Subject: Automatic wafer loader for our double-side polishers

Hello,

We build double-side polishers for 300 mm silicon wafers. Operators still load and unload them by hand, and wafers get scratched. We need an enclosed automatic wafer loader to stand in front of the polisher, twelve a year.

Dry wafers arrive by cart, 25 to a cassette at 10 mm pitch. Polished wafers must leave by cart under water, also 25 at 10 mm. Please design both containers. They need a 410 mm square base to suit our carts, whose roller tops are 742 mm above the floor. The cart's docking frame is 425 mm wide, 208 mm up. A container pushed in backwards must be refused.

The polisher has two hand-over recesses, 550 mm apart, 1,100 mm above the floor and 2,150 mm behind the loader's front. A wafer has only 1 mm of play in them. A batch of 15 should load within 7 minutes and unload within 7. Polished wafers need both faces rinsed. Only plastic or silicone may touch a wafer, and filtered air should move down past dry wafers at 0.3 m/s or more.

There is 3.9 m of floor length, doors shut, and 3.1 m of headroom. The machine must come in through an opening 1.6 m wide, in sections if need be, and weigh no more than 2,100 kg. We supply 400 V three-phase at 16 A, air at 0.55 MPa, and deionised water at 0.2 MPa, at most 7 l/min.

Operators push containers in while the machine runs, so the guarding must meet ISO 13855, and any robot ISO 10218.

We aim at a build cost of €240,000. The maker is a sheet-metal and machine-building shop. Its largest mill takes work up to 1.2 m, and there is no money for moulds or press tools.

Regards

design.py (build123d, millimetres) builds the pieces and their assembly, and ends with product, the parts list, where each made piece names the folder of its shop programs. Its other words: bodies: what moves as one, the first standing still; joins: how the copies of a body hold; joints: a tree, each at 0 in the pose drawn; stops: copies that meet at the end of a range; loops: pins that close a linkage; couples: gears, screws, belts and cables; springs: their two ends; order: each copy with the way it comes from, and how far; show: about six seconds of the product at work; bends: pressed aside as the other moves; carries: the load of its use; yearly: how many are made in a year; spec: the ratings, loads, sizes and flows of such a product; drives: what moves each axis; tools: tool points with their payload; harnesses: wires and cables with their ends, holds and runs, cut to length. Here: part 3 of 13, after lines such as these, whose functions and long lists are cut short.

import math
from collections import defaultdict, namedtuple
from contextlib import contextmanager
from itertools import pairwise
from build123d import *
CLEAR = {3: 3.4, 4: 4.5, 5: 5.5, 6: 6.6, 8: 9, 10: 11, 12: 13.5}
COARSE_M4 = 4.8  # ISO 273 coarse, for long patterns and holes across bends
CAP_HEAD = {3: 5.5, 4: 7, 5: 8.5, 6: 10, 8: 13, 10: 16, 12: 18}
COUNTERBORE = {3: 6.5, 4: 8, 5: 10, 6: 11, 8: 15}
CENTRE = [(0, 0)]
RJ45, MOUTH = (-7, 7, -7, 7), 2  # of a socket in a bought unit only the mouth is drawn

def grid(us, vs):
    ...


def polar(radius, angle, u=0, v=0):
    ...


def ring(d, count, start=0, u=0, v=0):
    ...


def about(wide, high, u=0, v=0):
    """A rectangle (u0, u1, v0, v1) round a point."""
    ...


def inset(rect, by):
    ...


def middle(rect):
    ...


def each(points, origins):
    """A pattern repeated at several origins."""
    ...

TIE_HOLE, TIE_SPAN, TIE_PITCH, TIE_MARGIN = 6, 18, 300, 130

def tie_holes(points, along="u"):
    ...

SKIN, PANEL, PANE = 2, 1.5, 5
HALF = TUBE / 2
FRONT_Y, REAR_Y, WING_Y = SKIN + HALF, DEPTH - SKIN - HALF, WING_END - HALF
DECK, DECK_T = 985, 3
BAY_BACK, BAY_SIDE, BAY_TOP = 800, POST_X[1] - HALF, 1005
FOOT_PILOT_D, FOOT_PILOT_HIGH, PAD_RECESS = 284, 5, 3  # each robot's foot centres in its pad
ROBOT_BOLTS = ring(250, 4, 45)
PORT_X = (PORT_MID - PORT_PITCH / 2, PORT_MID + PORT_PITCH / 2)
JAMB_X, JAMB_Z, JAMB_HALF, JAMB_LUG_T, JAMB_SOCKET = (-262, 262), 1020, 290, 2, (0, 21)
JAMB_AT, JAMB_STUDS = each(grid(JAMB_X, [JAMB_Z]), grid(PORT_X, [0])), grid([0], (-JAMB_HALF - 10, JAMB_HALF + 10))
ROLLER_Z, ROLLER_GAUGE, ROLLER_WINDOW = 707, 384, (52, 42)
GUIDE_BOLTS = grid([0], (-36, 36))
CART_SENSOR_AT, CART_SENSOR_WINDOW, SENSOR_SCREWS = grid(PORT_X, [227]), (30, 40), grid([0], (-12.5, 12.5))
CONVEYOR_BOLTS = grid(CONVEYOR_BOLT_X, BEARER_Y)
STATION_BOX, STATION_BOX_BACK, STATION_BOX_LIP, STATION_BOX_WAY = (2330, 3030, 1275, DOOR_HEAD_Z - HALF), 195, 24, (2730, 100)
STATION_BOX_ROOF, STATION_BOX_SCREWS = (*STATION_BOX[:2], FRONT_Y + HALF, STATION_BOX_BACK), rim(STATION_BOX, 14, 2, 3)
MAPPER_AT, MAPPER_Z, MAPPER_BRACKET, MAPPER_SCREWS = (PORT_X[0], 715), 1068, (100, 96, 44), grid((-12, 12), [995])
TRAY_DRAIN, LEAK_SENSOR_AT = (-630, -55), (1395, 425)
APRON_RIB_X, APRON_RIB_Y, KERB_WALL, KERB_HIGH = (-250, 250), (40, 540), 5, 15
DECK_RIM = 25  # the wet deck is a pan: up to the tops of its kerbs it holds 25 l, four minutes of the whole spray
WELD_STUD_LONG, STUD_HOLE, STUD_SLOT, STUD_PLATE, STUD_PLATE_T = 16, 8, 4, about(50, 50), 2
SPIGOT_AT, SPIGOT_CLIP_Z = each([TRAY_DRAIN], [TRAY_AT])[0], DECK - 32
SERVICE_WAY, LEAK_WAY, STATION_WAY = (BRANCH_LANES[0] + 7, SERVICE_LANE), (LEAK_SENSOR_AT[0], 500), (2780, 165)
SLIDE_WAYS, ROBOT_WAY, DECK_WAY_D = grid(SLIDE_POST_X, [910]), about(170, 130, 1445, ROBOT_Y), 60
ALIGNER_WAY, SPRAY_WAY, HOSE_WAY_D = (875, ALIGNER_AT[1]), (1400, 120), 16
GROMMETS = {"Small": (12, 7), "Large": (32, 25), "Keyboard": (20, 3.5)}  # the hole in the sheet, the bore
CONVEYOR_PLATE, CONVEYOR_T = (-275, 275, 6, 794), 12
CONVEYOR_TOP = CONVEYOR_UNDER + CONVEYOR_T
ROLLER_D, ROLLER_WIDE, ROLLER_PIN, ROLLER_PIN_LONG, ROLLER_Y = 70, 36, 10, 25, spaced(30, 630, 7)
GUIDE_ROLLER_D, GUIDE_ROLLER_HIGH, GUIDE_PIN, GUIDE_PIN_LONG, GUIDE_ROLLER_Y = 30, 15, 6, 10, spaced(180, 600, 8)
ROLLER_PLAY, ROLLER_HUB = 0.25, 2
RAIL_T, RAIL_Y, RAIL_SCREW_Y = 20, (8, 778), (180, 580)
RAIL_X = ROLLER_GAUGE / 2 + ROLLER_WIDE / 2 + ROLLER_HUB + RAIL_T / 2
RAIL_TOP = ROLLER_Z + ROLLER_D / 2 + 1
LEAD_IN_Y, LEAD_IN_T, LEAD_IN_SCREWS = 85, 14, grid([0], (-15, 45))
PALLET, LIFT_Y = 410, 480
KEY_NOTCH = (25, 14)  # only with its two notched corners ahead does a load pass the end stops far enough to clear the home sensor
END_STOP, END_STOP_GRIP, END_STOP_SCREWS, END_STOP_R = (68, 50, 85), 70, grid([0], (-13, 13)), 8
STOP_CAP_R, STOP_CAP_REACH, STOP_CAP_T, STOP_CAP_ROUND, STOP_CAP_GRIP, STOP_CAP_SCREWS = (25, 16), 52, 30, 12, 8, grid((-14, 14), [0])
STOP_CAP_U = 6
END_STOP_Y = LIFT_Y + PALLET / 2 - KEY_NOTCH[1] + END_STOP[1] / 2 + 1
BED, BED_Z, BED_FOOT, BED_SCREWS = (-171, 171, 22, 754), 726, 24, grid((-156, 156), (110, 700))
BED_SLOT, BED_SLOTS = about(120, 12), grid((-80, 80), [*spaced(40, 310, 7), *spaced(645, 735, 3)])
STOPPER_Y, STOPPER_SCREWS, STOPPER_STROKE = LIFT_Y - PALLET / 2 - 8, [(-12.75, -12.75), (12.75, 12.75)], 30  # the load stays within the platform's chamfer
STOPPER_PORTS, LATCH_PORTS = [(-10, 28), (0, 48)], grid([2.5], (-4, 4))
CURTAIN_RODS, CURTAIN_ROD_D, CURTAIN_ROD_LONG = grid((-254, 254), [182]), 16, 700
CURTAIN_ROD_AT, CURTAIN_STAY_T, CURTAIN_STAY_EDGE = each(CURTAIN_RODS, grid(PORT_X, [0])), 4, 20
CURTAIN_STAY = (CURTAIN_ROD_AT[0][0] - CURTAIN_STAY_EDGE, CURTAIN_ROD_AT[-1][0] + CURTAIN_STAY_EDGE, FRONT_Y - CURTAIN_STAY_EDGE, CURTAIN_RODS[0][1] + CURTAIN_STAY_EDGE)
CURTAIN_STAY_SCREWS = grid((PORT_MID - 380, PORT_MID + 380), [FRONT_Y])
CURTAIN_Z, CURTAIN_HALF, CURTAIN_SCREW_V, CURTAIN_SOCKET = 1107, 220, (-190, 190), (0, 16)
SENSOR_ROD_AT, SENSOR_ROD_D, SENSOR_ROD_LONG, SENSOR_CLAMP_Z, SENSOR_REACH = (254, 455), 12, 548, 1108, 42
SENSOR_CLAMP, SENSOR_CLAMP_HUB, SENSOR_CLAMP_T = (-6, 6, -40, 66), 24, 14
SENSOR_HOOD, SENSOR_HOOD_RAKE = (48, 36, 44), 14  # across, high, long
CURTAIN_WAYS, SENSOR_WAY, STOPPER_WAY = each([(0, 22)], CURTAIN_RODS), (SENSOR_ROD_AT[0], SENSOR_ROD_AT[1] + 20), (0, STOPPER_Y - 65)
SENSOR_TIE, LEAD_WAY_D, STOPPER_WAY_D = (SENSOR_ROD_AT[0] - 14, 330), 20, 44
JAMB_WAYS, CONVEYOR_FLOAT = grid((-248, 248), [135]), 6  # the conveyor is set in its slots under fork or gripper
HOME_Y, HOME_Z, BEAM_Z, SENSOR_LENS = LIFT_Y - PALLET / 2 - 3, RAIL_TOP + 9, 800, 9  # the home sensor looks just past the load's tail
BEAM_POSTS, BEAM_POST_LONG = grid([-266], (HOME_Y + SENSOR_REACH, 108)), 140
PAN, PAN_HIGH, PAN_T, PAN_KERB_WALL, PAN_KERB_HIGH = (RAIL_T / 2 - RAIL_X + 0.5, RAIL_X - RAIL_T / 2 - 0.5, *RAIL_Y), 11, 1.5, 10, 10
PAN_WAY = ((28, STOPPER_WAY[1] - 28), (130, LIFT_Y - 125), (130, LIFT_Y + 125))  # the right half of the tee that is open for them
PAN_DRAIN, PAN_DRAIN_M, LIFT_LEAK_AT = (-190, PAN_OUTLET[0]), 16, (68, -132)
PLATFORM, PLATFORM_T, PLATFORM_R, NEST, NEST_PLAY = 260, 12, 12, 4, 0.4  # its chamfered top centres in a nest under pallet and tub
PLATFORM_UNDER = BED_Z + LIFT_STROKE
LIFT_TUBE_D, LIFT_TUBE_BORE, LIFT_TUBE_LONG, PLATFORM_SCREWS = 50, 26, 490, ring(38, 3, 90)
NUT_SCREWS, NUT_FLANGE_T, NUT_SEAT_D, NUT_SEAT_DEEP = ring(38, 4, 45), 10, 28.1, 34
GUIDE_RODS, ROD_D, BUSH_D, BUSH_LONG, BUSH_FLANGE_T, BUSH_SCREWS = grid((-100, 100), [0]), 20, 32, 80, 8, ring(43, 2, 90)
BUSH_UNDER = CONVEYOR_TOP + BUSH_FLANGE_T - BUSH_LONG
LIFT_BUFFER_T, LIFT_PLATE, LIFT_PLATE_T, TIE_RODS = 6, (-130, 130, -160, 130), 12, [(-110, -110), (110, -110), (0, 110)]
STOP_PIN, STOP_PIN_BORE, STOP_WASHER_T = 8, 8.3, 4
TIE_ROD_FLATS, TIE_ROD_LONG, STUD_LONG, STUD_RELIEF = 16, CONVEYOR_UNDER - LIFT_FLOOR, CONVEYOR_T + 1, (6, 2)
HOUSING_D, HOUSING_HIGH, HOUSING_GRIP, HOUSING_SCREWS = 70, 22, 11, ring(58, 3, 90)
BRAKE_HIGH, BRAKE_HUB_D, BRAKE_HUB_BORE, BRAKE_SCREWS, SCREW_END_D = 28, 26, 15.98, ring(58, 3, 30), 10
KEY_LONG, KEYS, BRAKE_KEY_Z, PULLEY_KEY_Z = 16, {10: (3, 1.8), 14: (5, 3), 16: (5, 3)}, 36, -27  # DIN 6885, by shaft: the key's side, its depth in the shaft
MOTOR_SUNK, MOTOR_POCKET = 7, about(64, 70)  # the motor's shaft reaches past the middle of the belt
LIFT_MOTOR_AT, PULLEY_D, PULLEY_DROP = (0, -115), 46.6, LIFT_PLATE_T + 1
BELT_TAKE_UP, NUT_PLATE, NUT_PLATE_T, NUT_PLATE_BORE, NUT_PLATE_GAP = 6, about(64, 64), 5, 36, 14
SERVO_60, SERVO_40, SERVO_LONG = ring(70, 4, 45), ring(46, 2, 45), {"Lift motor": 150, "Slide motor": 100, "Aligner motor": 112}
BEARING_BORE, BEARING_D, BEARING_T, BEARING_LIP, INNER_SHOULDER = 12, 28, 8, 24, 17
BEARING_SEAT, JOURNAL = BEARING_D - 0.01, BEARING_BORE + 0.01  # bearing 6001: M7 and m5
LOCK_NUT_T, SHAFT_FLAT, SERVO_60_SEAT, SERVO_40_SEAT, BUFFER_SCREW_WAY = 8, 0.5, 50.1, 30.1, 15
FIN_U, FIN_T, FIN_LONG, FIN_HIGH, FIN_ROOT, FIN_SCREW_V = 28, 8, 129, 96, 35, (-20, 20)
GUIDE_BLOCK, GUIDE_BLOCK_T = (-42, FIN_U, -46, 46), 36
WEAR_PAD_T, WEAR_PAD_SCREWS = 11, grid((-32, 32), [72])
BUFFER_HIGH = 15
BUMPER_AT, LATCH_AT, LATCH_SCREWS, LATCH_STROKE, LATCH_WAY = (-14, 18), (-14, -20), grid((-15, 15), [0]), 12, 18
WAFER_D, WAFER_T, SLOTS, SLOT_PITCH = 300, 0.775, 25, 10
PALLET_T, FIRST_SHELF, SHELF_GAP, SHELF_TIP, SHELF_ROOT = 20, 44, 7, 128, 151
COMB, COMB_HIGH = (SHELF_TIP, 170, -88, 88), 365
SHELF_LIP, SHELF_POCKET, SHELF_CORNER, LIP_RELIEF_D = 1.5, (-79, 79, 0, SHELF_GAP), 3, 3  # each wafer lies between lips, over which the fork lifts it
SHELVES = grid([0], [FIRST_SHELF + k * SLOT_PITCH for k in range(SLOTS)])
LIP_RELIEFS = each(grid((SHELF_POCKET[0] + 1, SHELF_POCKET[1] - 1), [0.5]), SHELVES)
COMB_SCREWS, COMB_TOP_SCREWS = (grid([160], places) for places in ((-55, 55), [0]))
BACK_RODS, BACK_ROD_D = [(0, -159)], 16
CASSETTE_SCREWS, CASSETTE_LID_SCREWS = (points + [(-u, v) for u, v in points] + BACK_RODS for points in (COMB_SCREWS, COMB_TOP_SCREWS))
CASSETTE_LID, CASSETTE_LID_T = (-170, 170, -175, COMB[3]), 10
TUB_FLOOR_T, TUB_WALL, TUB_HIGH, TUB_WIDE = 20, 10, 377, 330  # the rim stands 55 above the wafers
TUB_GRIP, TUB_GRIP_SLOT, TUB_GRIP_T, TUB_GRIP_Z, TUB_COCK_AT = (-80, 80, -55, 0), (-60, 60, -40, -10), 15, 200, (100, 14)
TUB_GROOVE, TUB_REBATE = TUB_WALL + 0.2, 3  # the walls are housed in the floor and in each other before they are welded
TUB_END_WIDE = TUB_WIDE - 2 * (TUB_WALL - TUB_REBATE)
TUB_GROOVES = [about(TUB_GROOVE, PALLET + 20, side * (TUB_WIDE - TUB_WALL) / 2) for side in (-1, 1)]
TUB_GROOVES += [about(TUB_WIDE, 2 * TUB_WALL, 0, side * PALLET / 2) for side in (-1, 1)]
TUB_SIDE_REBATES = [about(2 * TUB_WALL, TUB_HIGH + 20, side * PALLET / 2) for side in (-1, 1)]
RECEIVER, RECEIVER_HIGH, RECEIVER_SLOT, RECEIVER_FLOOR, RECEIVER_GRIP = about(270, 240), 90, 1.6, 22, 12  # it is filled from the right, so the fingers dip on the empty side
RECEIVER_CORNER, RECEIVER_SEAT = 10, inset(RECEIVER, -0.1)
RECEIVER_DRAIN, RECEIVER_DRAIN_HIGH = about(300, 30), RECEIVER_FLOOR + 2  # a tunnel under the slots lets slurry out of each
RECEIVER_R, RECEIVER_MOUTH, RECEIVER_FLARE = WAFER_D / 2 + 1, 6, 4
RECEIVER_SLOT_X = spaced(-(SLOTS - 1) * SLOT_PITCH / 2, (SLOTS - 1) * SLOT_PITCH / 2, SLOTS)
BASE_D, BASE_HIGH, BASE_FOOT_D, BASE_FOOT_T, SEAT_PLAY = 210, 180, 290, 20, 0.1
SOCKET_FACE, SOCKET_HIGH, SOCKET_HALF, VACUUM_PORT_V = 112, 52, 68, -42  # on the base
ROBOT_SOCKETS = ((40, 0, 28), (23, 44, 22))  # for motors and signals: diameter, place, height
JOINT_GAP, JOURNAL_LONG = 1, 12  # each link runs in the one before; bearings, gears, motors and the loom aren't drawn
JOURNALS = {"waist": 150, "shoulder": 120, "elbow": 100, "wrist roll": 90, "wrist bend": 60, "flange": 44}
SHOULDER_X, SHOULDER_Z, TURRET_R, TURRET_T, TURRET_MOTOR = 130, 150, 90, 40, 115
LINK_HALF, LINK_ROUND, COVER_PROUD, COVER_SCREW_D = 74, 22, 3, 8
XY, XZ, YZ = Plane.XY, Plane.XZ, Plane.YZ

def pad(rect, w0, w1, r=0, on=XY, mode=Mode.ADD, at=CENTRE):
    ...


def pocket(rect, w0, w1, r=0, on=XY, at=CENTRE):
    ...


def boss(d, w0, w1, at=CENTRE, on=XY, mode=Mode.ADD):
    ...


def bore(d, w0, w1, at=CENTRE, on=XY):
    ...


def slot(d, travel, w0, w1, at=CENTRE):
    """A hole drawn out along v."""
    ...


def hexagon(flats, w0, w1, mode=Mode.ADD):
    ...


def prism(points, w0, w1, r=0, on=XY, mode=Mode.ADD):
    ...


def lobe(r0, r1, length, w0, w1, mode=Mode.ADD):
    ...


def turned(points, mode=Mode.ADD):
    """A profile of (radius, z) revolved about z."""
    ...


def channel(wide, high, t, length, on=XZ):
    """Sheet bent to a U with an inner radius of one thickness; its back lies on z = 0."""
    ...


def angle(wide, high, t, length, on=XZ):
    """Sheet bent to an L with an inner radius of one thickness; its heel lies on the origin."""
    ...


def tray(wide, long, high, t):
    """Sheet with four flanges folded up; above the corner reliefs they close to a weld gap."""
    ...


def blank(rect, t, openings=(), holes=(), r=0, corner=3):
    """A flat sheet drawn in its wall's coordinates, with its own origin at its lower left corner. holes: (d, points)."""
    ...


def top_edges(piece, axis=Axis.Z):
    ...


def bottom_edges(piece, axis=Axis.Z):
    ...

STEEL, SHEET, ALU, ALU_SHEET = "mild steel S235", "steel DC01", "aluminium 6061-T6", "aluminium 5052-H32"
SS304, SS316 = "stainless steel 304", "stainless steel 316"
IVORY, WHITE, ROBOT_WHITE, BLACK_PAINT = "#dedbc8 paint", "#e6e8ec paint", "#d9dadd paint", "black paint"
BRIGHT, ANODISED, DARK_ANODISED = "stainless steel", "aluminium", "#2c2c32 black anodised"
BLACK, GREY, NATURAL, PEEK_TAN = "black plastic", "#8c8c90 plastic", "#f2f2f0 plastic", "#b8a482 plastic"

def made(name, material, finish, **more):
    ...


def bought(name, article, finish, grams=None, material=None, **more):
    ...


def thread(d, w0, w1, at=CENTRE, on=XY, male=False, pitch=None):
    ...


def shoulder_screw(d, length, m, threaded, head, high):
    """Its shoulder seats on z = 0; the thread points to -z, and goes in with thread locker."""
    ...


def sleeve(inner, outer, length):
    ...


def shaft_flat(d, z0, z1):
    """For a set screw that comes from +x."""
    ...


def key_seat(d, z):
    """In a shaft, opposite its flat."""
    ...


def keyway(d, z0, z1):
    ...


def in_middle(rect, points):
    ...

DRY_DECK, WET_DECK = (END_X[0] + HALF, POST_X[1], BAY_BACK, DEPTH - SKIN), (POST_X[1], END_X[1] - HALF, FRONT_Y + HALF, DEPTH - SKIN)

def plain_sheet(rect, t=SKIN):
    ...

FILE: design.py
@made("Wet deck", SS304, BRIGHT)
def make_wet_deck():  # its corners are welded watertight, and the leak sensor's screws are bedded in sealant; the beads aren't drawn
    holes = [(3, each(SENSOR_SCREWS, [LEAK_SENSOR_AT])), (DECK_WAY_D, [*SLIDE_WAYS, SPIGOT_AT]), (HOSE_WAY_D, [SPRAY_WAY]),
             (GROMMETS["Large"][0], [LEAK_WAY, STATION_WAY])]
    with BuildPart() as deck:
        tray(WET_DECK[1] - WET_DECK[0], WET_DECK[3] - WET_DECK[2], DECK_RIM, DECK_T)
        pocket(about(ROBOT_WAY[1] - ROBOT_WAY[0], ROBOT_WAY[3] - ROBOT_WAY[2]), 0, DECK_T, 20, at=in_middle(WET_DECK, [middle(ROBOT_WAY)]))
        for d, points in holes:
            bore(d, 0, DECK_T, in_middle(WET_DECK, points))
    return deck.part


@made("Stud plate", SS316, BRIGHT)
def make_stud_plate():
    with BuildPart() as plate:
        pad(STUD_PLATE, 0, STUD_PLATE_T, 6)
    return plate.part


@made("Robot way kerb", SS304, BRIGHT)
def make_robot_way_kerb():  # seal-welded round the opening
    opening = about(ROBOT_WAY[1] - ROBOT_WAY[0], ROBOT_WAY[3] - ROBOT_WAY[2])
    with BuildPart() as kerb:
        pad(inset(opening, -KERB_HIGH), 0, KERB_HIGH, 20 + KERB_HIGH)
        pocket(opening, 0, KERB_HIGH, 20)
    return kerb.part


@made("Deck way kerb", SS304, BRIGHT)
def make_deck_way_kerb():  # seal-welded round the hole
    return sleeve(DECK_WAY_D, DECK_WAY_D + 2 * KERB_WALL, KERB_HIGH)


@made("Station box cheek", SHEET, IVORY)
def make_station_box_cheek():
    """Two cheeks, a roof, a cover and a skirt down to the deck keep the wet bay's mist and hands from the back of the operator station."""
    (x0, _, z0, z1), (x, z) = STATION_BOX, middle(STATION_BOX)
    with BuildPart() as cheek:
        angle(STATION_BOX_LIP, STATION_BOX_BACK - SKIN, SKIN, z1 - z0)
        bore(4, 0, SKIN, [(u - x0, v - z) for u, v in STATION_BOX_SCREWS if u < x])
    return cheek.part


@made("Station box roof", SHEET, IVORY)
def make_station_box_roof():
    with BuildPart() as roof:
        blank(STATION_BOX_ROOF, SKIN, holes=[(GROMMETS["Large"][0], [STATION_BOX_WAY])])
    return roof.part


@made("Station box skirt", SHEET, IVORY)
def make_station_box_skirt():  # it closes the box round the niche, and is seal-welded to the deck and round the deck's rim
    wide, high, rim_at = STATION_BOX[1] - STATION_BOX[0], STATION_BOX[2] - DECK, STATION_BOX_BACK - WET_DECK[2]
    with BuildPart() as skirt:
        channel(wide, STATION_BOX_BACK - SKIN, SKIN, high)
        pocket((-high / 2, DECK_RIM - DECK_T + 0.5 - high / 2, rim_at - 2 * DECK_T, rim_at + 0.5), -wide, wide, on=YZ)
    return skirt.part


@made("Station box cover", SHEET, IVORY)
def make_station_box_cover():
    return screwed_sheet(STATION_BOX, PANEL, STATION_BOX_SCREWS, d=CLEAR[5])


# ---- Conveyors
@made("Conveyor base", ALU, DARK_ANODISED)
def make_conveyor_base():
    lift = [(0, LIFT_Y)]
    with BuildPart() as base:
        pad(CONVEYOR_PLATE, 0, CONVEYOR_T, 6)
        bore(LIFT_TUBE_D + 6, 0, CONVEYOR_T, lift)
        bore(BUSH_D + 0.1, 0, CONVEYOR_T, each(GUIDE_RODS, lift))
        bore(5, 0, CONVEYOR_T, each(BUSH_SCREWS, each(GUIDE_RODS, lift)))
        bore(COARSE_M4, 0, CONVEYOR_T, BED_SCREWS)
        bore(8, 0, CONVEYOR_T, each(TIE_RODS, lift))
        slot(CLEAR[6], CONVEYOR_FLOAT, 0, CONVEYOR_T, CONVEYOR_BOLTS)
        bore(CLEAR[6], 0, CONVEYOR_T, grid((-RAIL_X, RAIL_X), RAIL_SCREW_Y) + CURTAIN_RODS + [SENSOR_ROD_AT, *BEAM_POSTS])
        bore(PAN_DRAIN_M, 0, CONVEYOR_T, [PAN_DRAIN])
        bore(CLEAR[5], 0, CONVEYOR_T, each(STOPPER_SCREWS, [(0, STOPPER_Y)]))
        bore(LEAD_WAY_D, 0, CONVEYOR_T, [*CURTAIN_WAYS, *JAMB_WAYS, SENSOR_WAY])
        bore(STOPPER_WAY_D, 0, CONVEYOR_T, [STOPPER_WAY])
        bore(TIE_HOLE, 0, CONVEYOR_T, tie_holes([SENSOR_TIE], "v"))
    return base.part


def pan_way(out=0):
    """The corners of the opening, or of an outline that far outside it."""
    half = [(u + out, v + math.copysign(out, v - LIFT_Y)) for u, v in PAN_WAY]
    half.insert(1, (half[0][0], half[1][1]))
    return in_middle(PAN, half + [(-u, v) for u, v in reversed(half)])


@made("Conveyor pan", SS304, BRIGHT)
def make_conveyor_pan():  # its corners are TIG-welded watertight
    with BuildPart() as pan:
        tray(PAN[1] - PAN[0], PAN[3] - PAN[2], PAN_HIGH, PAN_T)
        prism(pan_way(), 0, PAN_T, 12, mode=Mode.SUBTRACT)
        bore(COARSE_M4, 0, PAN_T, in_middle(PAN, BED_SCREWS))
        bore(PAN_DRAIN_M + 1, 0, PAN_T, in_middle(PAN, [PAN_DRAIN]))
    return pan.part


@made("Pan kerb", SS304, BRIGHT)
def make_pan_kerb():
    with BuildPart() as kerb:
        prism(pan_way(PAN_KERB_WALL), 0, PAN_KERB_HIGH, 12)
        prism(pan_way(), 0, PAN_KERB_HIGH, 12, mode=Mode.SUBTRACT)
    return kerb.part


@bought("Pan drain fitting", "push-in fitting 12 mm, M16", NATURAL, 14, "PP", threads=thread(PAN_DRAIN_M, 0, -CONVEYOR_T, male=True))
def make_pan_drain_fitting():
    with BuildPart() as fitting:
        hexagon(22, 0, 24)
        boss(PAN_DRAIN_M, -CONVEYOR_T, 0)
        bore(7.5, -CONVEYOR_T, 24)
    return fitting.part


@made("Roller rail", ALU, "#77787a anodised aluminium")
def make_roller_rail():
    high = RAIL_TOP - CONVEYOR_TOP
    with BuildPart() as rail:
        pad((-RAIL_T / 2, RAIL_T / 2, *RAIL_Y), 0, high)
        bore(8, -RAIL_T, RAIL_T, grid(ROLLER_Y, [ROLLER_Z - CONVEYOR_TOP]), YZ)
        bore(5, high - 16, high, grid([0], GUIDE_ROLLER_Y) + each(LEAD_IN_SCREWS, [(0, LEAD_IN_Y)]) + each(END_STOP_SCREWS, [(0, END_STOP_Y)]))
        bore(6, 0, 18, grid([0], RAIL_SCREW_Y))
    return rail.part


def roller(d, start, end, pin, pin_long):
    with BuildPart() as piece:
        boss(d, start, end)
        fillet(piece.edges().filter_by(GeomType.CIRCLE), d / 20)
        boss(CAP_HEAD[pin] + 4, ROLLER_PLAY, end)
        bore(pin + 0.2, 0, end)
        bore(CAP_HEAD[pin] + 2, pin_long - ROLLER_PLAY, end)
    return piece.part


@made("Carrying roller", "UHMW-PE", NATURAL)
def make_carrying_roller():
    return roller(ROLLER_D, ROLLER_HUB, ROLLER_HUB + ROLLER_WIDE, ROLLER_PIN, ROLLER_PIN_LONG)


@made("Guide roller", "UHMW-PE", NATURAL)
def make_guide_roller():
    return roller(GUIDE_ROLLER_D, 1, GUIDE_ROLLER_HIGH, GUIDE_PIN, GUIDE_PIN_LONG)


@bought("Roller pin", "shoulder screw ISO 7379 10 x 25, M8", BRIGHT, 30, SS304, threads=thread(8, 0, -13, male=True))
def make_roller_pin():
    return shoulder_screw(ROLLER_PIN, ROLLER_PIN_LONG, 8, 13, CAP_HEAD[ROLLER_PIN], 7)


@bought("Guide roller pin", "shoulder screw ISO 7379 6 x 10, M5", BRIGHT, 6, SS304, threads=thread(5, 0, -9.5, male=True))
def make_guide_roller_pin():
    return shoulder_screw(GUIDE_PIN, GUIDE_PIN_LONG, 5, 9.5, CAP_HEAD[GUIDE_PIN], 4.5)


@made("Lead-in strip", "UHMW-PE", NATURAL)
def make_lead_in_strip():
    with BuildPart() as strip:
        prism([(10, -65), (10, 65), (-GUIDE_ROLLER_D / 2, 65), (-GUIDE_ROLLER_D / 2, 0), (-7, -65)], -LEAD_IN_T / 2, LEAD_IN_T / 2, 3)
        bore(CLEAR[5], -LEAD_IN_T, LEAD_IN_T, LEAD_IN_SCREWS)
    return strip.part


@made("End stop", "acetal (POM)", BLACK)
def make_end_stop():
    with BuildPart() as block:
        pad(about(*END_STOP[:2]), 0, END_STOP[2], END_STOP_R)
        fillet(top_edges(block), END_STOP_R / 2)
        bore(CLEAR[5], 0, END_STOP[2], END_STOP_SCREWS)
        bore(COUNTERBORE[5], END_STOP_GRIP, END_STOP[2], END_STOP_SCREWS)
        bore(5, END_STOP[2] - 18, END_STOP[2], STOP_CAP_SCREWS)
    return block.part


@made("End stop cap", "acetal (POM)", BLACK)
def make_end_stop_cap():
    """Its rounded rim leads the load's notch down in front of the stop."""
    points = each(STOP_CAP_SCREWS, [(STOP_CAP_U, 0)])
    with BuildPart() as cap:
        lobe(*STOP_CAP_R, STOP_CAP_REACH, 0, STOP_CAP_T)
        fillet(top_edges(cap), STOP_CAP_ROUND)
        bore(CLEAR[5], 0, STOP_CAP_T, points)
        bore(COUNTERBORE[5], STOP_CAP_GRIP, STOP_CAP_T, points)
    return cap.part


@made("Conveyor bed", SS304, BRIGHT)
def make_conveyor_bed():
    """A channel with its feet turned inward; its top lies on z = 0."""
    wide, long, high = BED[1] - BED[0], BED[3] - BED[2], BED_Z + SKIN - CONVEYOR_TOP
    section = (*BED[:2], 0, high)
    with BuildPart() as bed:
        pad(section, -long / 2, long / 2, 2 * SKIN, XZ)
        pocket(inset(section, SKIN), -long / 2, long / 2, SKIN, XZ)
        pocket(about(wide - 2 * BED_FOOT, long), high - SKIN, high)
        pocket(about(PLATFORM + 10, PLATFORM + 10), 0, SKIN, 15, at=in_middle(BED, [(0, LIFT_Y)]))
        pocket(BED_SLOT, 0, SKIN, 5, at=in_middle(BED, BED_SLOTS))
        bore(20, 0, SKIN, in_middle(BED, [(0, STOPPER_Y)]))
        bore(4, high - SKIN, high, in_middle(BED, BED_SCREWS))
    return bed.part


@bought("Stopper cylinder", "stopper air cylinder bore 20 stroke 30 with reed switches", ANODISED, 160, threads=thread(5, 0, 10, STOPPER_SCREWS))
def make_stopper_cylinder():
    with BuildPart() as cylinder:
        pad(about(36, 36), 0, 60, 3)
        bore(12.1, 5, 60)
        bore(5, 0, 10, STOPPER_SCREWS)
        bore(4, 12, 18, STOPPER_PORTS, XZ)
    return cylinder.part


@bought("Stopper rod", "stopper air cylinder bore 20 stroke 30 with reed switches", BRIGHT, 60)
def make_stopper_rod():
    with BuildPart() as rod:
        boss(12, 5, 76)
    return rod.part


def tapped_rod(d, length, m, both=True, cross=()):
    with BuildPart() as rod:
        boss(d, 0, length)
        chamfer(rod.edges().filter_by(GeomType.CIRCLE), 0.4)
        bore(m, 0, 3 * m + 2)
        if both:
            bore(m, length - 3 * m - 2, length)
        if cross:
            bore(CLEAR[4], -d, d, cross, XZ)
    return rod.part


@made("Curtain rod", SS304, BRIGHT)
def make_curtain_rod():
    return tapped_rod(CURTAIN_ROD_D, CURTAIN_ROD_LONG, 6, False, [(0, CURTAIN_Z + v - CONVEYOR_TOP) for v in CURTAIN_SCREW_V])


@made("Curtain stay", STEEL, IVORY)
def make_curtain_stay():
    """A comb that holds the tops of the four curtain rods; the clean air falls between its teeth."""
    gaps = [about(2 * (CURTAIN_RODS[1][0] - CURTAIN_STAY_EDGE), 2 * (CURTAIN_STAY[3] - FRONT_Y - HALF), x, CURTAIN_STAY[3]) for x in PORT_X]
    with BuildPart() as stay:
        blank(CURTAIN_STAY, CURTAIN_STAY_T, gaps, [(CURTAIN_ROD_D + 0.4, CURTAIN_ROD_AT), (CLEAR[6], CURTAIN_STAY_SCREWS)], r=5, corner=20)
    return stay.part


@made("Sensor rod", SS304, BRIGHT)
def make_sensor_rod():
    return tapped_rod(SENSOR_ROD_D, SENSOR_ROD_LONG, 6, False)


@made("Beam post", SS304, BRIGHT)
def make_beam_post():
    return tapped_rod(SENSOR_ROD_D, BEAM_POST_LONG, 6, False)


@bought("Jamb curtain", "safety light curtain bar 580 mm, type 4, 14 mm resolution, 10 ms, 24 V 2 W", BLACK, 540)
def make_jamb_curtain():
    with BuildPart() as bar:
        pad((-14, 14, 0, 32), -JAMB_HALF, JAMB_HALF, 4)
        pad((-9, 9, 0, JAMB_LUG_T), -JAMB_HALF - 18, JAMB_HALF + 18)
        bore(CLEAR[4], -JAMB_LUG_T, 0, JAMB_STUDS, XZ)
        bore(12, -JAMB_HALF, MOUTH - JAMB_HALF, [JAMB_SOCKET])
    return bar.part

@bought("Light curtain", "safety light curtain bar 440 mm, 14 mm resolution, 24 V 3 W", BLACK, 420, threads=thread(4, 0, -11, grid([0], CURTAIN_SCREW_V), XZ))
def make_light_curtain():
    with BuildPart() as bar:
        pad((-14, 14, 0, 32), -CURTAIN_HALF, CURTAIN_HALF, 4)
        bore(12, -CURTAIN_HALF, MOUTH - CURTAIN_HALF, [CURTAIN_SOCKET])
        bore(4, -11, 0, grid([0], CURTAIN_SCREW_V), XZ)
    return bar.part


@made("Sensor clamp", ALU, DARK_ANODISED)
def make_sensor_clamp():
    with BuildPart() as arm:
        with BuildSketch() as outline:
            Circle(SENSOR_CLAMP_HUB / 2)
            with Locations(middle(SENSOR_CLAMP)):
                SlotOverall(SENSOR_CLAMP[3] - SENSOR_CLAMP[2], 2 * SENSOR_CLAMP[1], rotation=90)
            fillet(outline.vertices().filter_by(lambda v: 1 < abs(v.Y) < SENSOR_CLAMP_HUB), 8)
        extrude(outline.sketch, SENSOR_CLAMP_T)
        bore(SENSOR_ROD_D + 0.1, 0, SENSOR_CLAMP_T)
        bore(4, 0, SENSOR_CLAMP_HUB, [(0, SENSOR_CLAMP_T / 2)], YZ)
        bore(3, 0, SENSOR_CLAMP_T, each(SENSOR_SCREWS, [(0, SENSOR_REACH)]))
    return arm.part


@made("Sensor hood", ALU_SHEET, DARK_ANODISED)
def make_sensor_hood():
    """It keeps drips and knocks off the sensor; its cheeks are raked."""
    wide, high, long = SENSOR_HOOD
    with BuildPart() as hood:
        channel(wide, high, PANEL, long, YZ)
        chamfer(hood.edges().filter_by(Axis.Y).group_by(Axis.Z)[-1], SENSOR_HOOD_RAKE)
        bore(CLEAR[3], 0, PANEL, SENSOR_SCREWS)
    return hood.part


def sensor_case(face):
    """Its lens lies in the middle of that face."""
    with BuildPart() as sensor:
        pad(about(30, 40), 0, 18, 3)
        bore(CLEAR[3], 0, 18, SENSOR_SCREWS)
        bore(COUNTERBORE[3], 6, 18, SENSOR_SCREWS)
        bore(10, -1, 0, on=face)
    return sensor.part


@bought("Photo sensor", "photoelectric sensor 24 V 1 W", BLACK, 30)
def make_photo_sensor():
    return sensor_case(XY.offset(18))


@bought("Mapping sensor", "laser wafer mapping sensor with distance window, stand-off 70 mm, 24 V 1 W", BLACK, 45)
@bought("Beam sensor", "side-view retro-reflective photoelectric sensor 24 V 1 W", BLACK, 30)
@bought("Load sensor", "side-view laser sensor with background suppression 24 V 1 W", BLACK, 30)
def make_load_sensor():
    """The load sensor looks across the port, at the side of the cassette or tub on the rollers."""
    return sensor_case(Plane((-15, 0, SENSOR_LENS), z_dir=(-1, 0, 0)))


@made("Mapping bracket", SS304, BRIGHT)
def make_mapping_bracket():
    """The rising lift takes every slot past the sensor, which finds missing, doubled, crossed and protruding wafers before the fork goes in."""
    (reach, drop, wide), wall = MAPPER_BRACKET, BAY_BACK - SKIN
    with BuildPart() as bracket:
        angle(reach, drop, DECK_T, wide)
        bore(3, 0, DECK_T, each(SENSOR_SCREWS, [(wall - MAPPER_AT[1], 0)]))
        bore(CLEAR[4], 0, DECK_T, [(u, MAPPER_Z + DECK_T - z) for u, z in MAPPER_SCREWS], YZ)
    return bracket.part


@bought("Leak sensor", "liquid leak sensor 24 V 1 W", BLACK, 30)
def make_leak_sensor():
    return sensor_case(-XY)


@bought("Reflector", "self-adhesive reflector 60 x 62", "#3a3836 plastic", 25, "acrylic")
def make_reflector():
    with BuildPart() as reflector:
        pad(about(60, 62), 0, 8, 3)
        pocket(about(50, 46), 7, 8)
    return reflector.part


# ---- Lifts
@made("Lift platform", ALU, ANODISED)
def make_lift_platform():
    with BuildPart() as platform:
        pad(about(PLATFORM, PLATFORM), 0, PLATFORM_T, PLATFORM_R)
        chamfer(top_edges(platform), NEST - 1)
        for m, points in ((5, PLATFORM_SCREWS), (6, GUIDE_RODS)):
            bore(CLEAR[m], 0, PLATFORM_T, points)
            bore(COUNTERBORE[m], 5, PLATFORM_T, points)
    return platform.part


@made("Lift tube", ALU, DARK_ANODISED)
def make_lift_tube():
    with BuildPart() as piece:
        boss(LIFT_TUBE_D, 0, LIFT_TUBE_LONG)
        bore(LIFT_TUBE_BORE, 0, LIFT_TUBE_LONG)
        bore(NUT_SEAT_D, 0, NUT_SEAT_DEEP)
        for start, points in ((0, NUT_SCREWS), (LIFT_TUBE_LONG - 16, PLATFORM_SCREWS)):
            bore(5, start, start + 16, points)
    return piece.part


@made("Lift guide rod", "hardened shaft steel", "chrome")
def make_lift_guide_rod():
    return tapped_rod(ROD_D, PLATFORM_UNDER - BUSH_UNDER, 6)


@made("Lift tie rod", "stainless steel 303", BRIGHT)
def make_lift_tie_rod():
    """A hexagon pillar: its M8 stud screws into the conveyor base, and the bottom plate hangs on its tapped foot."""
    (root, wide), top = STUD_RELIEF, TIE_ROD_LONG
    with BuildPart() as rod:
        hexagon(TIE_ROD_FLATS, 0, top)
        boss(root, top, top + wide)
        boss(8, top + wide, top + STUD_LONG)
        chamfer(top_edges(rod), 1)
        bore(8, 0, 26)
    return rod.part


@made("Lift buffer", "rubber PU", "#c8a040 plastic")
def make_lift_buffer():
    return sleeve(STOP_PIN_BORE, BUSH_D, LIFT_BUFFER_T)


@made("Lift stop washer", SS304, BRIGHT)
def make_lift_stop_washer():
    """It backs the buffer at the top of the stroke, and slides up its pin against it at the bottom."""
    return sleeve(STOP_PIN_BORE, BUSH_D, STOP_WASHER_T)


@bought("Lift stop pin", "shoulder screw ISO 7379 8 x 10, M6", BRIGHT, 12, SS304, threads=thread(6, 0, -11, male=True))
def make_lift_stop_pin():
    return shoulder_screw(STOP_PIN, LIFT_BUFFER_T + STOP_WASHER_T, 6, 11, CAP_HEAD[STOP_PIN], 5.5)


@bought("Ball bush", "flanged linear ball bush LMH20L", BRIGHT, 260)
def make_ball_bush():
    with BuildPart() as bush:
        pad(about(36, 56), 0, BUSH_FLANGE_T, 12)
        boss(BUSH_D, BUSH_FLANGE_T - BUSH_LONG, 0)
        bore(ROD_D + 0.04, -BUSH_LONG, BUSH_FLANGE_T)
        bore(CLEAR[5], 0, BUSH_FLANGE_T, BUSH_SCREWS)
    return bush.part


@made("Lift bottom plate", ALU, ANODISED)
def make_lift_bottom_plate():
    with BuildPart() as plate:
        pad(LIFT_PLATE, -LIFT_PLATE_T, 0, 10)
        bore(BEARING_LIP, -LIFT_PLATE_T, 0)
        bore(BUFFER_SCREW_WAY, -LIFT_PLATE_T, 0, GUIDE_RODS)
        pocket(MOTOR_POCKET, -MOTOR_SUNK, 0, 6, at=[LIFT_MOTOR_AT])
        slot(SERVO_60_SEAT, BELT_TAKE_UP, -LIFT_PLATE_T, 0, [LIFT_MOTOR_AT])
        slot(CLEAR[5], BELT_TAKE_UP, -LIFT_PLATE_T, 0, each(SERVO_60, [LIFT_MOTOR_AT]))
        bore(CLEAR[8], -LIFT_PLATE_T, 0, TIE_RODS)
        bore(5, -LIFT_PLATE_T, 0, HOUSING_SCREWS)
        bore(3, -LIFT_PLATE_T, 0, each(SENSOR_SCREWS, [LIFT_LEAK_AT]))
    return plate.part


@made("Motor nut plate", SS304, BRIGHT)
def make_motor_nut_plate():
    """It slides with the motor to tension the belt; its gap lets a key reach the pulley's set screw."""
    with BuildPart() as plate:
        pad(NUT_PLATE, 0, NUT_PLATE_T, 6)
        bore(NUT_PLATE_BORE, 0, NUT_PLATE_T)
        pocket((0, NUT_PLATE[1], -NUT_PLATE_GAP / 2, NUT_PLATE_GAP / 2), 0, NUT_PLATE_T)
        bore(5, 0, NUT_PLATE_T, SERVO_60)
    return plate.part


@made("Lift bearing housing", ALU, ANODISED)
def make_lift_bearing_housing():
    """It clamps the outer rings of a pair of bearings down on to the bottom plate, and carries the screw's brake."""
    seat, lip, r = BEARING_SEAT / 2, BEARING_LIP / 2, HOUSING_D / 2
    with BuildPart() as housing:
        turned([(seat, 0.5), (seat + 0.5, 0), (r, 0), (r, HOUSING_HIGH), (lip, HOUSING_HIGH), (lip, 2 * BEARING_T), (seat, 2 * BEARING_T)])
        bore(CLEAR[5], 0, HOUSING_HIGH, HOUSING_SCREWS)
        bore(COUNTERBORE[5], HOUSING_GRIP, HOUSING_HIGH, HOUSING_SCREWS)
        bore(5, 0, HOUSING_HIGH, BRAKE_SCREWS)
    return housing.part


SCREW_BRAKE = "spring-applied safety brake 2 N m, 24 V 10 W, closing in 40 ms, hub bore 16 with keyway"


@bought("Screw brake", SCREW_BRAKE, BLACK_PAINT, 520)
def make_screw_brake():
    """It holds the screw itself, and closes at every stop and when the drive misses the load's torque: a broken belt drops nothing."""
    with BuildPart() as brake:
        add(sleeve(BRAKE_HUB_D + 0.2, HOUSING_D, BRAKE_HIGH))
        bore(CLEAR[5], 0, BRAKE_HIGH, BRAKE_SCREWS)
    return brake.part


@bought("Screw brake hub", SCREW_BRAKE, BRIGHT, 60)
def make_screw_brake_hub():
    with BuildPart() as hub:
        boss(BRAKE_HUB_D, 2, BRAKE_HIGH - 2)
        bore(BRAKE_HUB_BORE, 0, BRAKE_HIGH)
        keyway(16, 0, BRAKE_HIGH)
    return hub.part


@bought("Lift screw", "ball screw 16 x 5", BRIGHT, 850, threads=thread(BEARING_BORE, 1, -PULLEY_DROP, male=True, pitch=1))
def make_lift_screw():
    with BuildPart() as screw:
        boss(16, 2 * BEARING_T, 550)
        boss(JOURNAL, 1, 2 * BEARING_T)
        boss(BEARING_BORE, -PULLEY_DROP, 1)
        boss(SCREW_END_D, -44, -PULLEY_DROP)
        shaft_flat(SCREW_END_D, -44, -PULLEY_DROP)
        key_seat(SCREW_END_D, PULLEY_KEY_Z)
        key_seat(16, BRAKE_KEY_Z)
    return screw.part


@bought("Lift ball nut", "ball screw 16 x 5", BRIGHT, 190)
@bought("Slide ball nut", "ball screw 16 x 20", BRIGHT, 190)
def make_ball_nut():
    with BuildPart() as piece:
        turned([(8.05, -NUT_FLANGE_T), (24, -NUT_FLANGE_T), (24, 0), (14, 0), (14, 32), (8.05, 32)])
        bore(CLEAR[5], -NUT_FLANGE_T, 0, NUT_SCREWS)
    return piece.part


PULLEY_THREAD = thread(4, 15, 5, [(0, -5)], YZ)


def pulley(shaft):
    r, inner = PULLEY_D / 2, shaft / 2 + 0.01
    with BuildPart() as piece:
        turned([(inner, 0), (15, 0), (15, -11), (r + 4, -11), (r + 4, -13), (r, -13), (r, -29), (r + 4, -29), (r + 4, -31), (inner, -31)])
        bore(4, 0, 15, [(0, -5)], YZ)
        keyway(shaft, -31, 0)
    return piece.part


@bought("Screw pulley", "toothed pulley 5M, 30 teeth, bore 10 with keyway", ANODISED, 95, ALU, threads=PULLEY_THREAD)
def make_screw_pulley():
    return pulley(SCREW_END_D)


@bought("Motor pulley", "toothed pulley 5M, 30 teeth, bore 14 with keyway", ANODISED, 90, ALU, threads=PULLEY_THREAD)
def make_motor_pulley():
    return pulley(14)


@bought("Lift belt", "toothed belt 380-5M-15", "black rubber", 22, "rubber CR")
def make_lift_belt():
    r = PULLEY_D / 2
    with BuildPart() as belt:
        lobe(r + 1.8, r + 1.8, -LIFT_MOTOR_AT[1], -28.5, -13.5)
        lobe(r, r, -LIFT_MOTOR_AT[1], -28.5, -13.5, mode=Mode.SUBTRACT)
    return belt.part


def servo_case(square, length, pilot, points, m, shaft):
    """Its flange lies on z = 0 and the shaft comes out toward -z."""
    with BuildPart() as case:
        pad(about(square, square), 0, length - 22, 3)
        bore(CAP_HEAD[m] + 6, 8, length, points)
        boss(square - 6, length - 22, length)
        boss(pilot, -2.5, 0)
        bore(CLEAR[m], 0, 8, points)
        bore(shaft + 0.1, -2.5, 40)
        bore(14, length - MOUTH, length)  # socket M17 for motor, brake and encoder
    return case.part


def servo_shaft(d, out):
    with BuildPart() as shaft:
        boss(d, -out, 39.9)
        shaft_flat(d, -out, -8)
    return shaft.part


LIFT_SERVO = "AC servo motor 400 W 1.27 N m with absolute encoder and brake 1.3 N m"


@bought("Lift motor", LIFT_SERVO, BLACK_PAINT, 1700)
def make_lift_motor():
    return servo_case(60, SERVO_LONG["Lift motor"], 50, SERVO_60, 5, 14)


@bought("Lift motor shaft", LIFT_SERVO, BRIGHT, 85)
def make_lift_motor_shaft():
    with BuildPart() as shaft:
        add(servo_shaft(14, 30))
        key_seat(14, PULLEY_KEY_Z + MOTOR_SUNK)
    return shaft.part


# ---- Cart guides
def guide_block(side):
    """The fin is screwed flat on its outer side. The left one is fitted upside down."""
    pad(GUIDE_BLOCK, 0, GUIDE_BLOCK_T, 3)
    bore(CLEAR[8], 0, GUIDE_BLOCK_T, GUIDE_BOLTS)
    bore(COUNTERBORE[8], 18, GUIDE_BLOCK_T, GUIDE_BOLTS)
    bore(6, FIN_U - 18, FIN_U, grid(FIN_SCREW_V, [GUIDE_BLOCK_T / 2]), YZ)
    bore(6, GUIDE_BLOCK_T - 16, GUIDE_BLOCK_T, [(BUMPER_AT[0], side * BUMPER_AT[1])])


@made("Guide block", ALU, ANODISED)
def make_guide_block():
    with BuildPart() as block:
        guide_block(-1)
    return block.part


@made("Latch block", ALU, ANODISED)
def make_latch_block():
    with BuildPart() as block:
        guide_block(1)
        bore(4, GUIDE_BLOCK_T - 12, GUIDE_BLOCK_T, each(LATCH_SCREWS, [LATCH_AT]))
        bore(LATCH_WAY, 0, GUIDE_BLOCK_T, [LATCH_AT])
    return block.part


@made("Guide fin", SS304, BRIGHT)
def make_guide_fin():
    with BuildPart() as fin:
        pad((-FIN_HIGH / 2, FIN_HIGH / 2, -FIN_ROOT, FIN_LONG), 0, FIN_T, 2)
        bore(CLEAR[6], 0, FIN_T, grid(FIN_SCREW_V, [-GUIDE_BLOCK_T / 2]))
        bore(5, 0, FIN_T, WEAR_PAD_SCREWS)
    return fin.part


@made("Guide wear pad", "UHMW-PE", NATURAL)
def make_guide_wear_pad():
    with BuildPart() as piece:
        prism([(0, 0), (0, FIN_LONG), (-4, FIN_LONG), (-WEAR_PAD_T, FIN_LONG - 35), (-WEAR_PAD_T, 0)], -FIN_HIGH / 2, FIN_HIGH / 2, on=XZ)
        bore(CLEAR[5], -WEAR_PAD_T, 0, WEAR_PAD_SCREWS, YZ)
        bore(COUNTERBORE[5], -WEAR_PAD_T, -5, WEAR_PAD_SCREWS, YZ)
    return piece.part


@bought("Rubber buffer", "rubber buffer 30 x 15 with stud M6", "#77735a plastic", 22, threads=thread(6, 0, -10, male=True))
def make_rubber_buffer():
    with BuildPart() as buffer:
        turned([(0, -10), (3, -10), (3, 0), (15, 0), (15, 11), (12, BUFFER_HIGH), (0, BUFFER_HIGH)])
    return buffer.part


LATCH_UNIT = "latch air cylinder bore 12 stroke 12, spring closed, with reed switch"


@bought("Cart latch", LATCH_UNIT, ANODISED, 110)
def make_cart_latch():
    with BuildPart() as body:
        pad(about(42, 36), 0, 34, 3)
        bore(12.1, -14, 18, [(0, 21)], XZ)
        bore(CLEAR[4], 0, 34, LATCH_SCREWS)
        bore(COUNTERBORE[4], 8, 34, LATCH_SCREWS)
        bore(4, 0, 6, LATCH_PORTS)
    return body.part


@bought("Cart latch bolt", LATCH_UNIT, "blackened steel", 30)
def make_cart_latch_bolt():
    with BuildPart() as bolt:
        boss(12, LATCH_STROKE - 14, LATCH_STROKE + 18, [(0, 21)], XZ)
        chamfer(bottom_edges(bolt, Axis.Y), 3)
    return bolt.part


# ---- Wafer, cassette and tub
@bought("Wafer", "silicon wafer 300 x 0.775", "#585c68 chrome", 128, prop=True)
def make_wafer():
    r = WAFER_D / 2
    with BuildPart() as wafer:
        boss(WAFER_D, 0, WAFER_T)
        prism([(0, r - 1), (2, r + 1), (-2, r + 1)], 0, WAFER_T, mode=Mode.SUBTRACT)
    return wafer.part


def nest():
    pocket(inset(about(PLATFORM, PLATFORM), -NEST_PLAY), 0, NEST, PLATFORM_R)


def keyed_pallet(t):
    half, (wide, deep) = PALLET / 2, KEY_NOTCH
    side = [(half, -half), (half, half - deep), (half - wide, half - deep), (half - wide, half)]
    prism(side + [(-u, v) for u, v in reversed(side)], 0, t, 6)


@made("Cassette pallet", "PP ESD", BLACK)
def make_cassette_pallet():
    with BuildPart() as pallet:
        keyed_pallet(PALLET_T)
        nest()
        bore(CLEAR[6], 0, PALLET_T, CASSETTE_SCREWS)
        bore(COUNTERBORE[6], 0, PALLET_T - CASSETTE_LID_T, CASSETTE_SCREWS)
    return pallet.part


@made("Cassette comb", "PP ESD", BLACK)
def make_cassette_comb():
    with BuildPart() as comb:
        pad(COMB, 0, COMB_HIGH)
        pocket((*COMB[2:], SHELF_LIP, SHELF_GAP), SHELF_TIP, SHELF_ROOT, on=YZ, at=SHELVES)
        pocket(SHELF_POCKET, SHELF_TIP, SHELF_ROOT, SHELF_CORNER, YZ, SHELVES)
        bore(LIP_RELIEF_D, SHELF_TIP, SHELF_ROOT, LIP_RELIEFS, YZ)
        for start, points in ((0, COMB_SCREWS), (COMB_HIGH - 20, COMB_TOP_SCREWS)):
            bore(6, start, start + 20, points)
    return comb.part


@made("Cassette back rod", "PEEK", PEEK_TAN)
def make_cassette_back_rod():
    return tapped_rod(BACK_ROD_D, COMB_HIGH, 6)


@made("Cassette top", "PP ESD", BLACK)
def make_cassette_top():
    with BuildPart() as top:
        pad(CASSETTE_LID, 0, CASSETTE_LID_T, 6)
        pocket(about(30, 110), 0, CASSETTE_LID_T, 14, at=grid((-100, 100), [-20]))
        bore(CLEAR[6], 0, CASSETTE_LID_T, CASSETTE_LID_SCREWS)
    return top.part


@made("Tub floor", "PP", GREY)
def make_tub_floor():
    with BuildPart() as floor:
        keyed_pallet(TUB_FLOOR_T)
        pocket(RECEIVER_SEAT, TUB_FLOOR_T - TUB_REBATE, TUB_FLOOR_T, RECEIVER_CORNER)
        for groove in TUB_GROOVES:
            pocket(groove, TUB_FLOOR_T - TUB_REBATE, TUB_FLOOR_T)
        nest()
    return floor.part


@made("Tub side", "PP", GREY)
def make_tub_side():
    with BuildPart() as side:
        pad(about(PALLET, TUB_HIGH), 0, TUB_WALL)
        for rebate in TUB_SIDE_REBATES:
            pocket(rebate, TUB_WALL - TUB_REBATE, TUB_WALL)
    return side.part


@made("Tub end", "PP", GREY)
def make_tub_end():
    return plain_sheet((0, TUB_END_WIDE, 0, TUB_HIGH), TUB_WALL)


@made("Tub front", "PP", GREY)
def make_tub_front():
    with BuildPart() as front:
        blank((-TUB_END_WIDE / 2, TUB_END_WIDE / 2, -TUB_REBATE, TUB_HIGH - TUB_REBATE), TUB_WALL, holes=[(16, [TUB_COCK_AT])])
    return front.part


@made("Tub grip", "PP", GREY)
def make_tub_grip():
    with BuildPart() as grip:
        pad(TUB_GRIP, 0, TUB_GRIP_T, 6)
        pocket(TUB_GRIP_SLOT, 0, TUB_GRIP_T, 12)
    return grip.part


@bought("Tub cock", "drain cock M16", NATURAL, 25, "PP", threads=thread(16, 0, -TUB_WALL, male=True))
def make_tub_cock():
    with BuildPart() as cock:
        hexagon(22, 0, 8)
        turned([(0, 0), (5, 0), (5, -TUB_WALL), (8, -TUB_WALL), (8, 8), (10, 8), (10, 30), (6, 30), (6, 44), (4, 44), (4, 30), (0, 30)])
        pad((-14, 14, 8, 20), 16, 22, 2)
    return cock.part


def receiver_slot(x):
    """One slot with its flared mouth, as (radius, x) about the wafers' axis."""
    rim = RECEIVER_R - RECEIVER_GRIP
    flank = [(rim - 1, RECEIVER_MOUTH), (rim, RECEIVER_MOUTH), (rim + RECEIVER_FLARE, RECEIVER_SLOT), (RECEIVER_R, RECEIVER_SLOT)]
    return [(r, x - wide / 2) for r, wide in flank] + [(r, x + wide / 2) for r, wide in reversed(flank)]


@made("Wet receiver", "PP", NATURAL)
def make_wet_receiver():
    axis = Axis((0, 0, RECEIVER_FLOOR + RECEIVER_R), (1, 0, 0))
    with BuildPart() as receiver:
        pad(RECEIVER, 0, RECEIVER_HIGH, RECEIVER_CORNER)
        pocket(RECEIVER_DRAIN, 0, RECEIVER_DRAIN_HIGH)
        bore(2 * (RECEIVER_R - RECEIVER_GRIP), *RECEIVER[:2], [(0, axis.position.Z)], YZ)
        with BuildSketch(Plane(axis.position, x_dir=(0, 0, -1), z_dir=(0, -1, 0))):
            with Locations(*grid([0], RECEIVER_SLOT_X)):
                Polygon(*receiver_slot(0), align=None)
        revolve(axis=axis, mode=Mode.SUBTRACT)
    return receiver.part


# ---- Six-axis robots: one bought unit each, in its seven links
ROBOT_UNIT = "six-axis clean room robot, 12 kg, reach 1310, IP67, with AC servo motors, reducers, brakes, absolute encoders, and air and signal lines to the tool flange"


def journal(axis, w, way=1, on=XY, at=CENTRE):
    """From a link's face at w across the gap into its neighbour."""
    boss(JOURNALS[axis], w, w + way * (JOINT_GAP + JOURNAL_LONG), at, on)


def journal_seat(axis, w, way=-1, on=XY):
    bore(JOURNALS[axis] + SEAT_PLAY, w, w + way * (JOURNAL_LONG + SEAT_PLAY), on=on)


def link_cover(outline, w, way, screw_points, proud=COVER_PROUD):
    """A crowned cover on a link's side, with its sunk screws."""
    top = w + way * proud
    with BuildPart() as cover:
        extrude(XZ.offset(w) * outline, way * proud, dir=XZ.z_dir)
        fillet((bottom_edges if way > 0 else top_edges)(cover, Axis.Y), proud - 1)
        bore(COVER_SCREW_D, top - 2 * way, top, screw_points, XZ)
    add(cover.part)


def round_cover(r, w, way, u=0, v=0):
    with BuildSketch() as outline:
        with Locations((u, v)):
            Circle(r)
    link_cover(outline.sketch, w, way, ring(2 * r - 18, 4, 45, u, v))


def link_body(outline, w0, w1, r=LINK_ROUND):
    """A side view drawn out along y, with both rims rounded."""
    with BuildPart() as body:
        extrude(XZ.offset(w0) * outline, w1 - w0, dir=XZ.z_dir)
        fillet(top_edges(body, Axis.Y) + bottom_edges(body, Axis.Y), r)
    add(body.part)


def nose(r, points, corner):
    """A round end about the origin with tangents to the first and last of the corners, which run anticlockwise."""
    def tangent(at, side):
        return math.degrees(math.atan2(at[1], at[0]) + side * math.acos(r / math.hypot(*at)))

    start, end = tangent(points[-1], 1), tangent(points[0], -1)
    with BuildSketch() as outline:
        with BuildLine():
            Polyline(polar(r, end), *points, polar(r, start))
            ThreePointArc(polar(r, start), polar(r, start + (end - start) % 360 / 2), polar(r, end))
        make_face()
        fillet(outline.vertices().filter_by(lambda v: math.hypot(v.X, v.Y) > r + 1), corner)
    return outline.sketch


@bought("Robot base", ROBOT_UNIT, ROBOT_WHITE, 18000)
def make_robot_base():
    r = BASE_D / 2
    with BuildPart() as base:
        turned([(0, 0), (FOOT_PILOT_D / 2 - 1, 0), (FOOT_PILOT_D / 2, 1), (FOOT_PILOT_D / 2, FOOT_PILOT_HIGH), (BASE_FOOT_D / 2, FOOT_PILOT_HIGH),
                (BASE_FOOT_D / 2, BASE_FOOT_T), (r, BASE_FOOT_T), (r, BASE_HIGH - JOINT_GAP), (0, BASE_HIGH - JOINT_GAP)])
        fillet(base.edges().filter_by(GeomType.CIRCLE).filter_by(lambda edge: math.isclose(edge.radius, r)), 6)
        pad((-SOCKET_HALF, SOCKET_HALF, BASE_FOOT_T / 2, 2 * SOCKET_HIGH), 0, SOCKET_FACE, 8, YZ)
        for d, v, high in ROBOT_SOCKETS:
            boss(d, SOCKET_FACE, SOCKET_FACE + high, [(v, SOCKET_HIGH)], YZ)
            bore(d - 5, SOCKET_FACE + high - MOUTH, SOCKET_FACE + high, [(v, SOCKET_HIGH)], YZ)
        bore(5, SOCKET_FACE - 8, SOCKET_FACE, [(VACUUM_PORT_V, SOCKET_HIGH)], YZ)
        bore(CLEAR[12], 0, BASE_FOOT_T, ROBOT_BOLTS)
        journal_seat("waist", BASE_HIGH - JOINT_GAP)
    return base.part


@bought("Robot turret", ROBOT_UNIT, ROBOT_WHITE, 16000)
def make_robot_turret():
    shoulder, floor = Plane((SHOULDER_X, 0, SHOULDER_Z), XZ.x_dir, XZ.z_dir), 5 - SHOULDER_Z
    side = nose(TURRET_R, [(-SHOULDER_X - 62, -40), (-SHOULDER_X - 62, floor), (62 - SHOULDER_X, floor)], 30)
    with BuildPart() as turret:
        boss(BASE_D, 0, TURRET_T)
        fillet(top_edges(turret), 6)
        link_body(Pos(SHOULDER_X, SHOULDER_Z) * side, -LINK_HALF, LINK_HALF)
        boss(2 * (TURRET_R - LINK_ROUND - 3), LINK_HALF, TURRET_MOTOR, on=shoulder)
        fillet(turret.faces().filter_by(Axis.Y).sort_by(Axis.Y)[0].edges(), 15)
        journal("waist", 0, -1)
        journal_seat("shoulder", -LINK_HALF, 1, shoulder)
    return turret.part
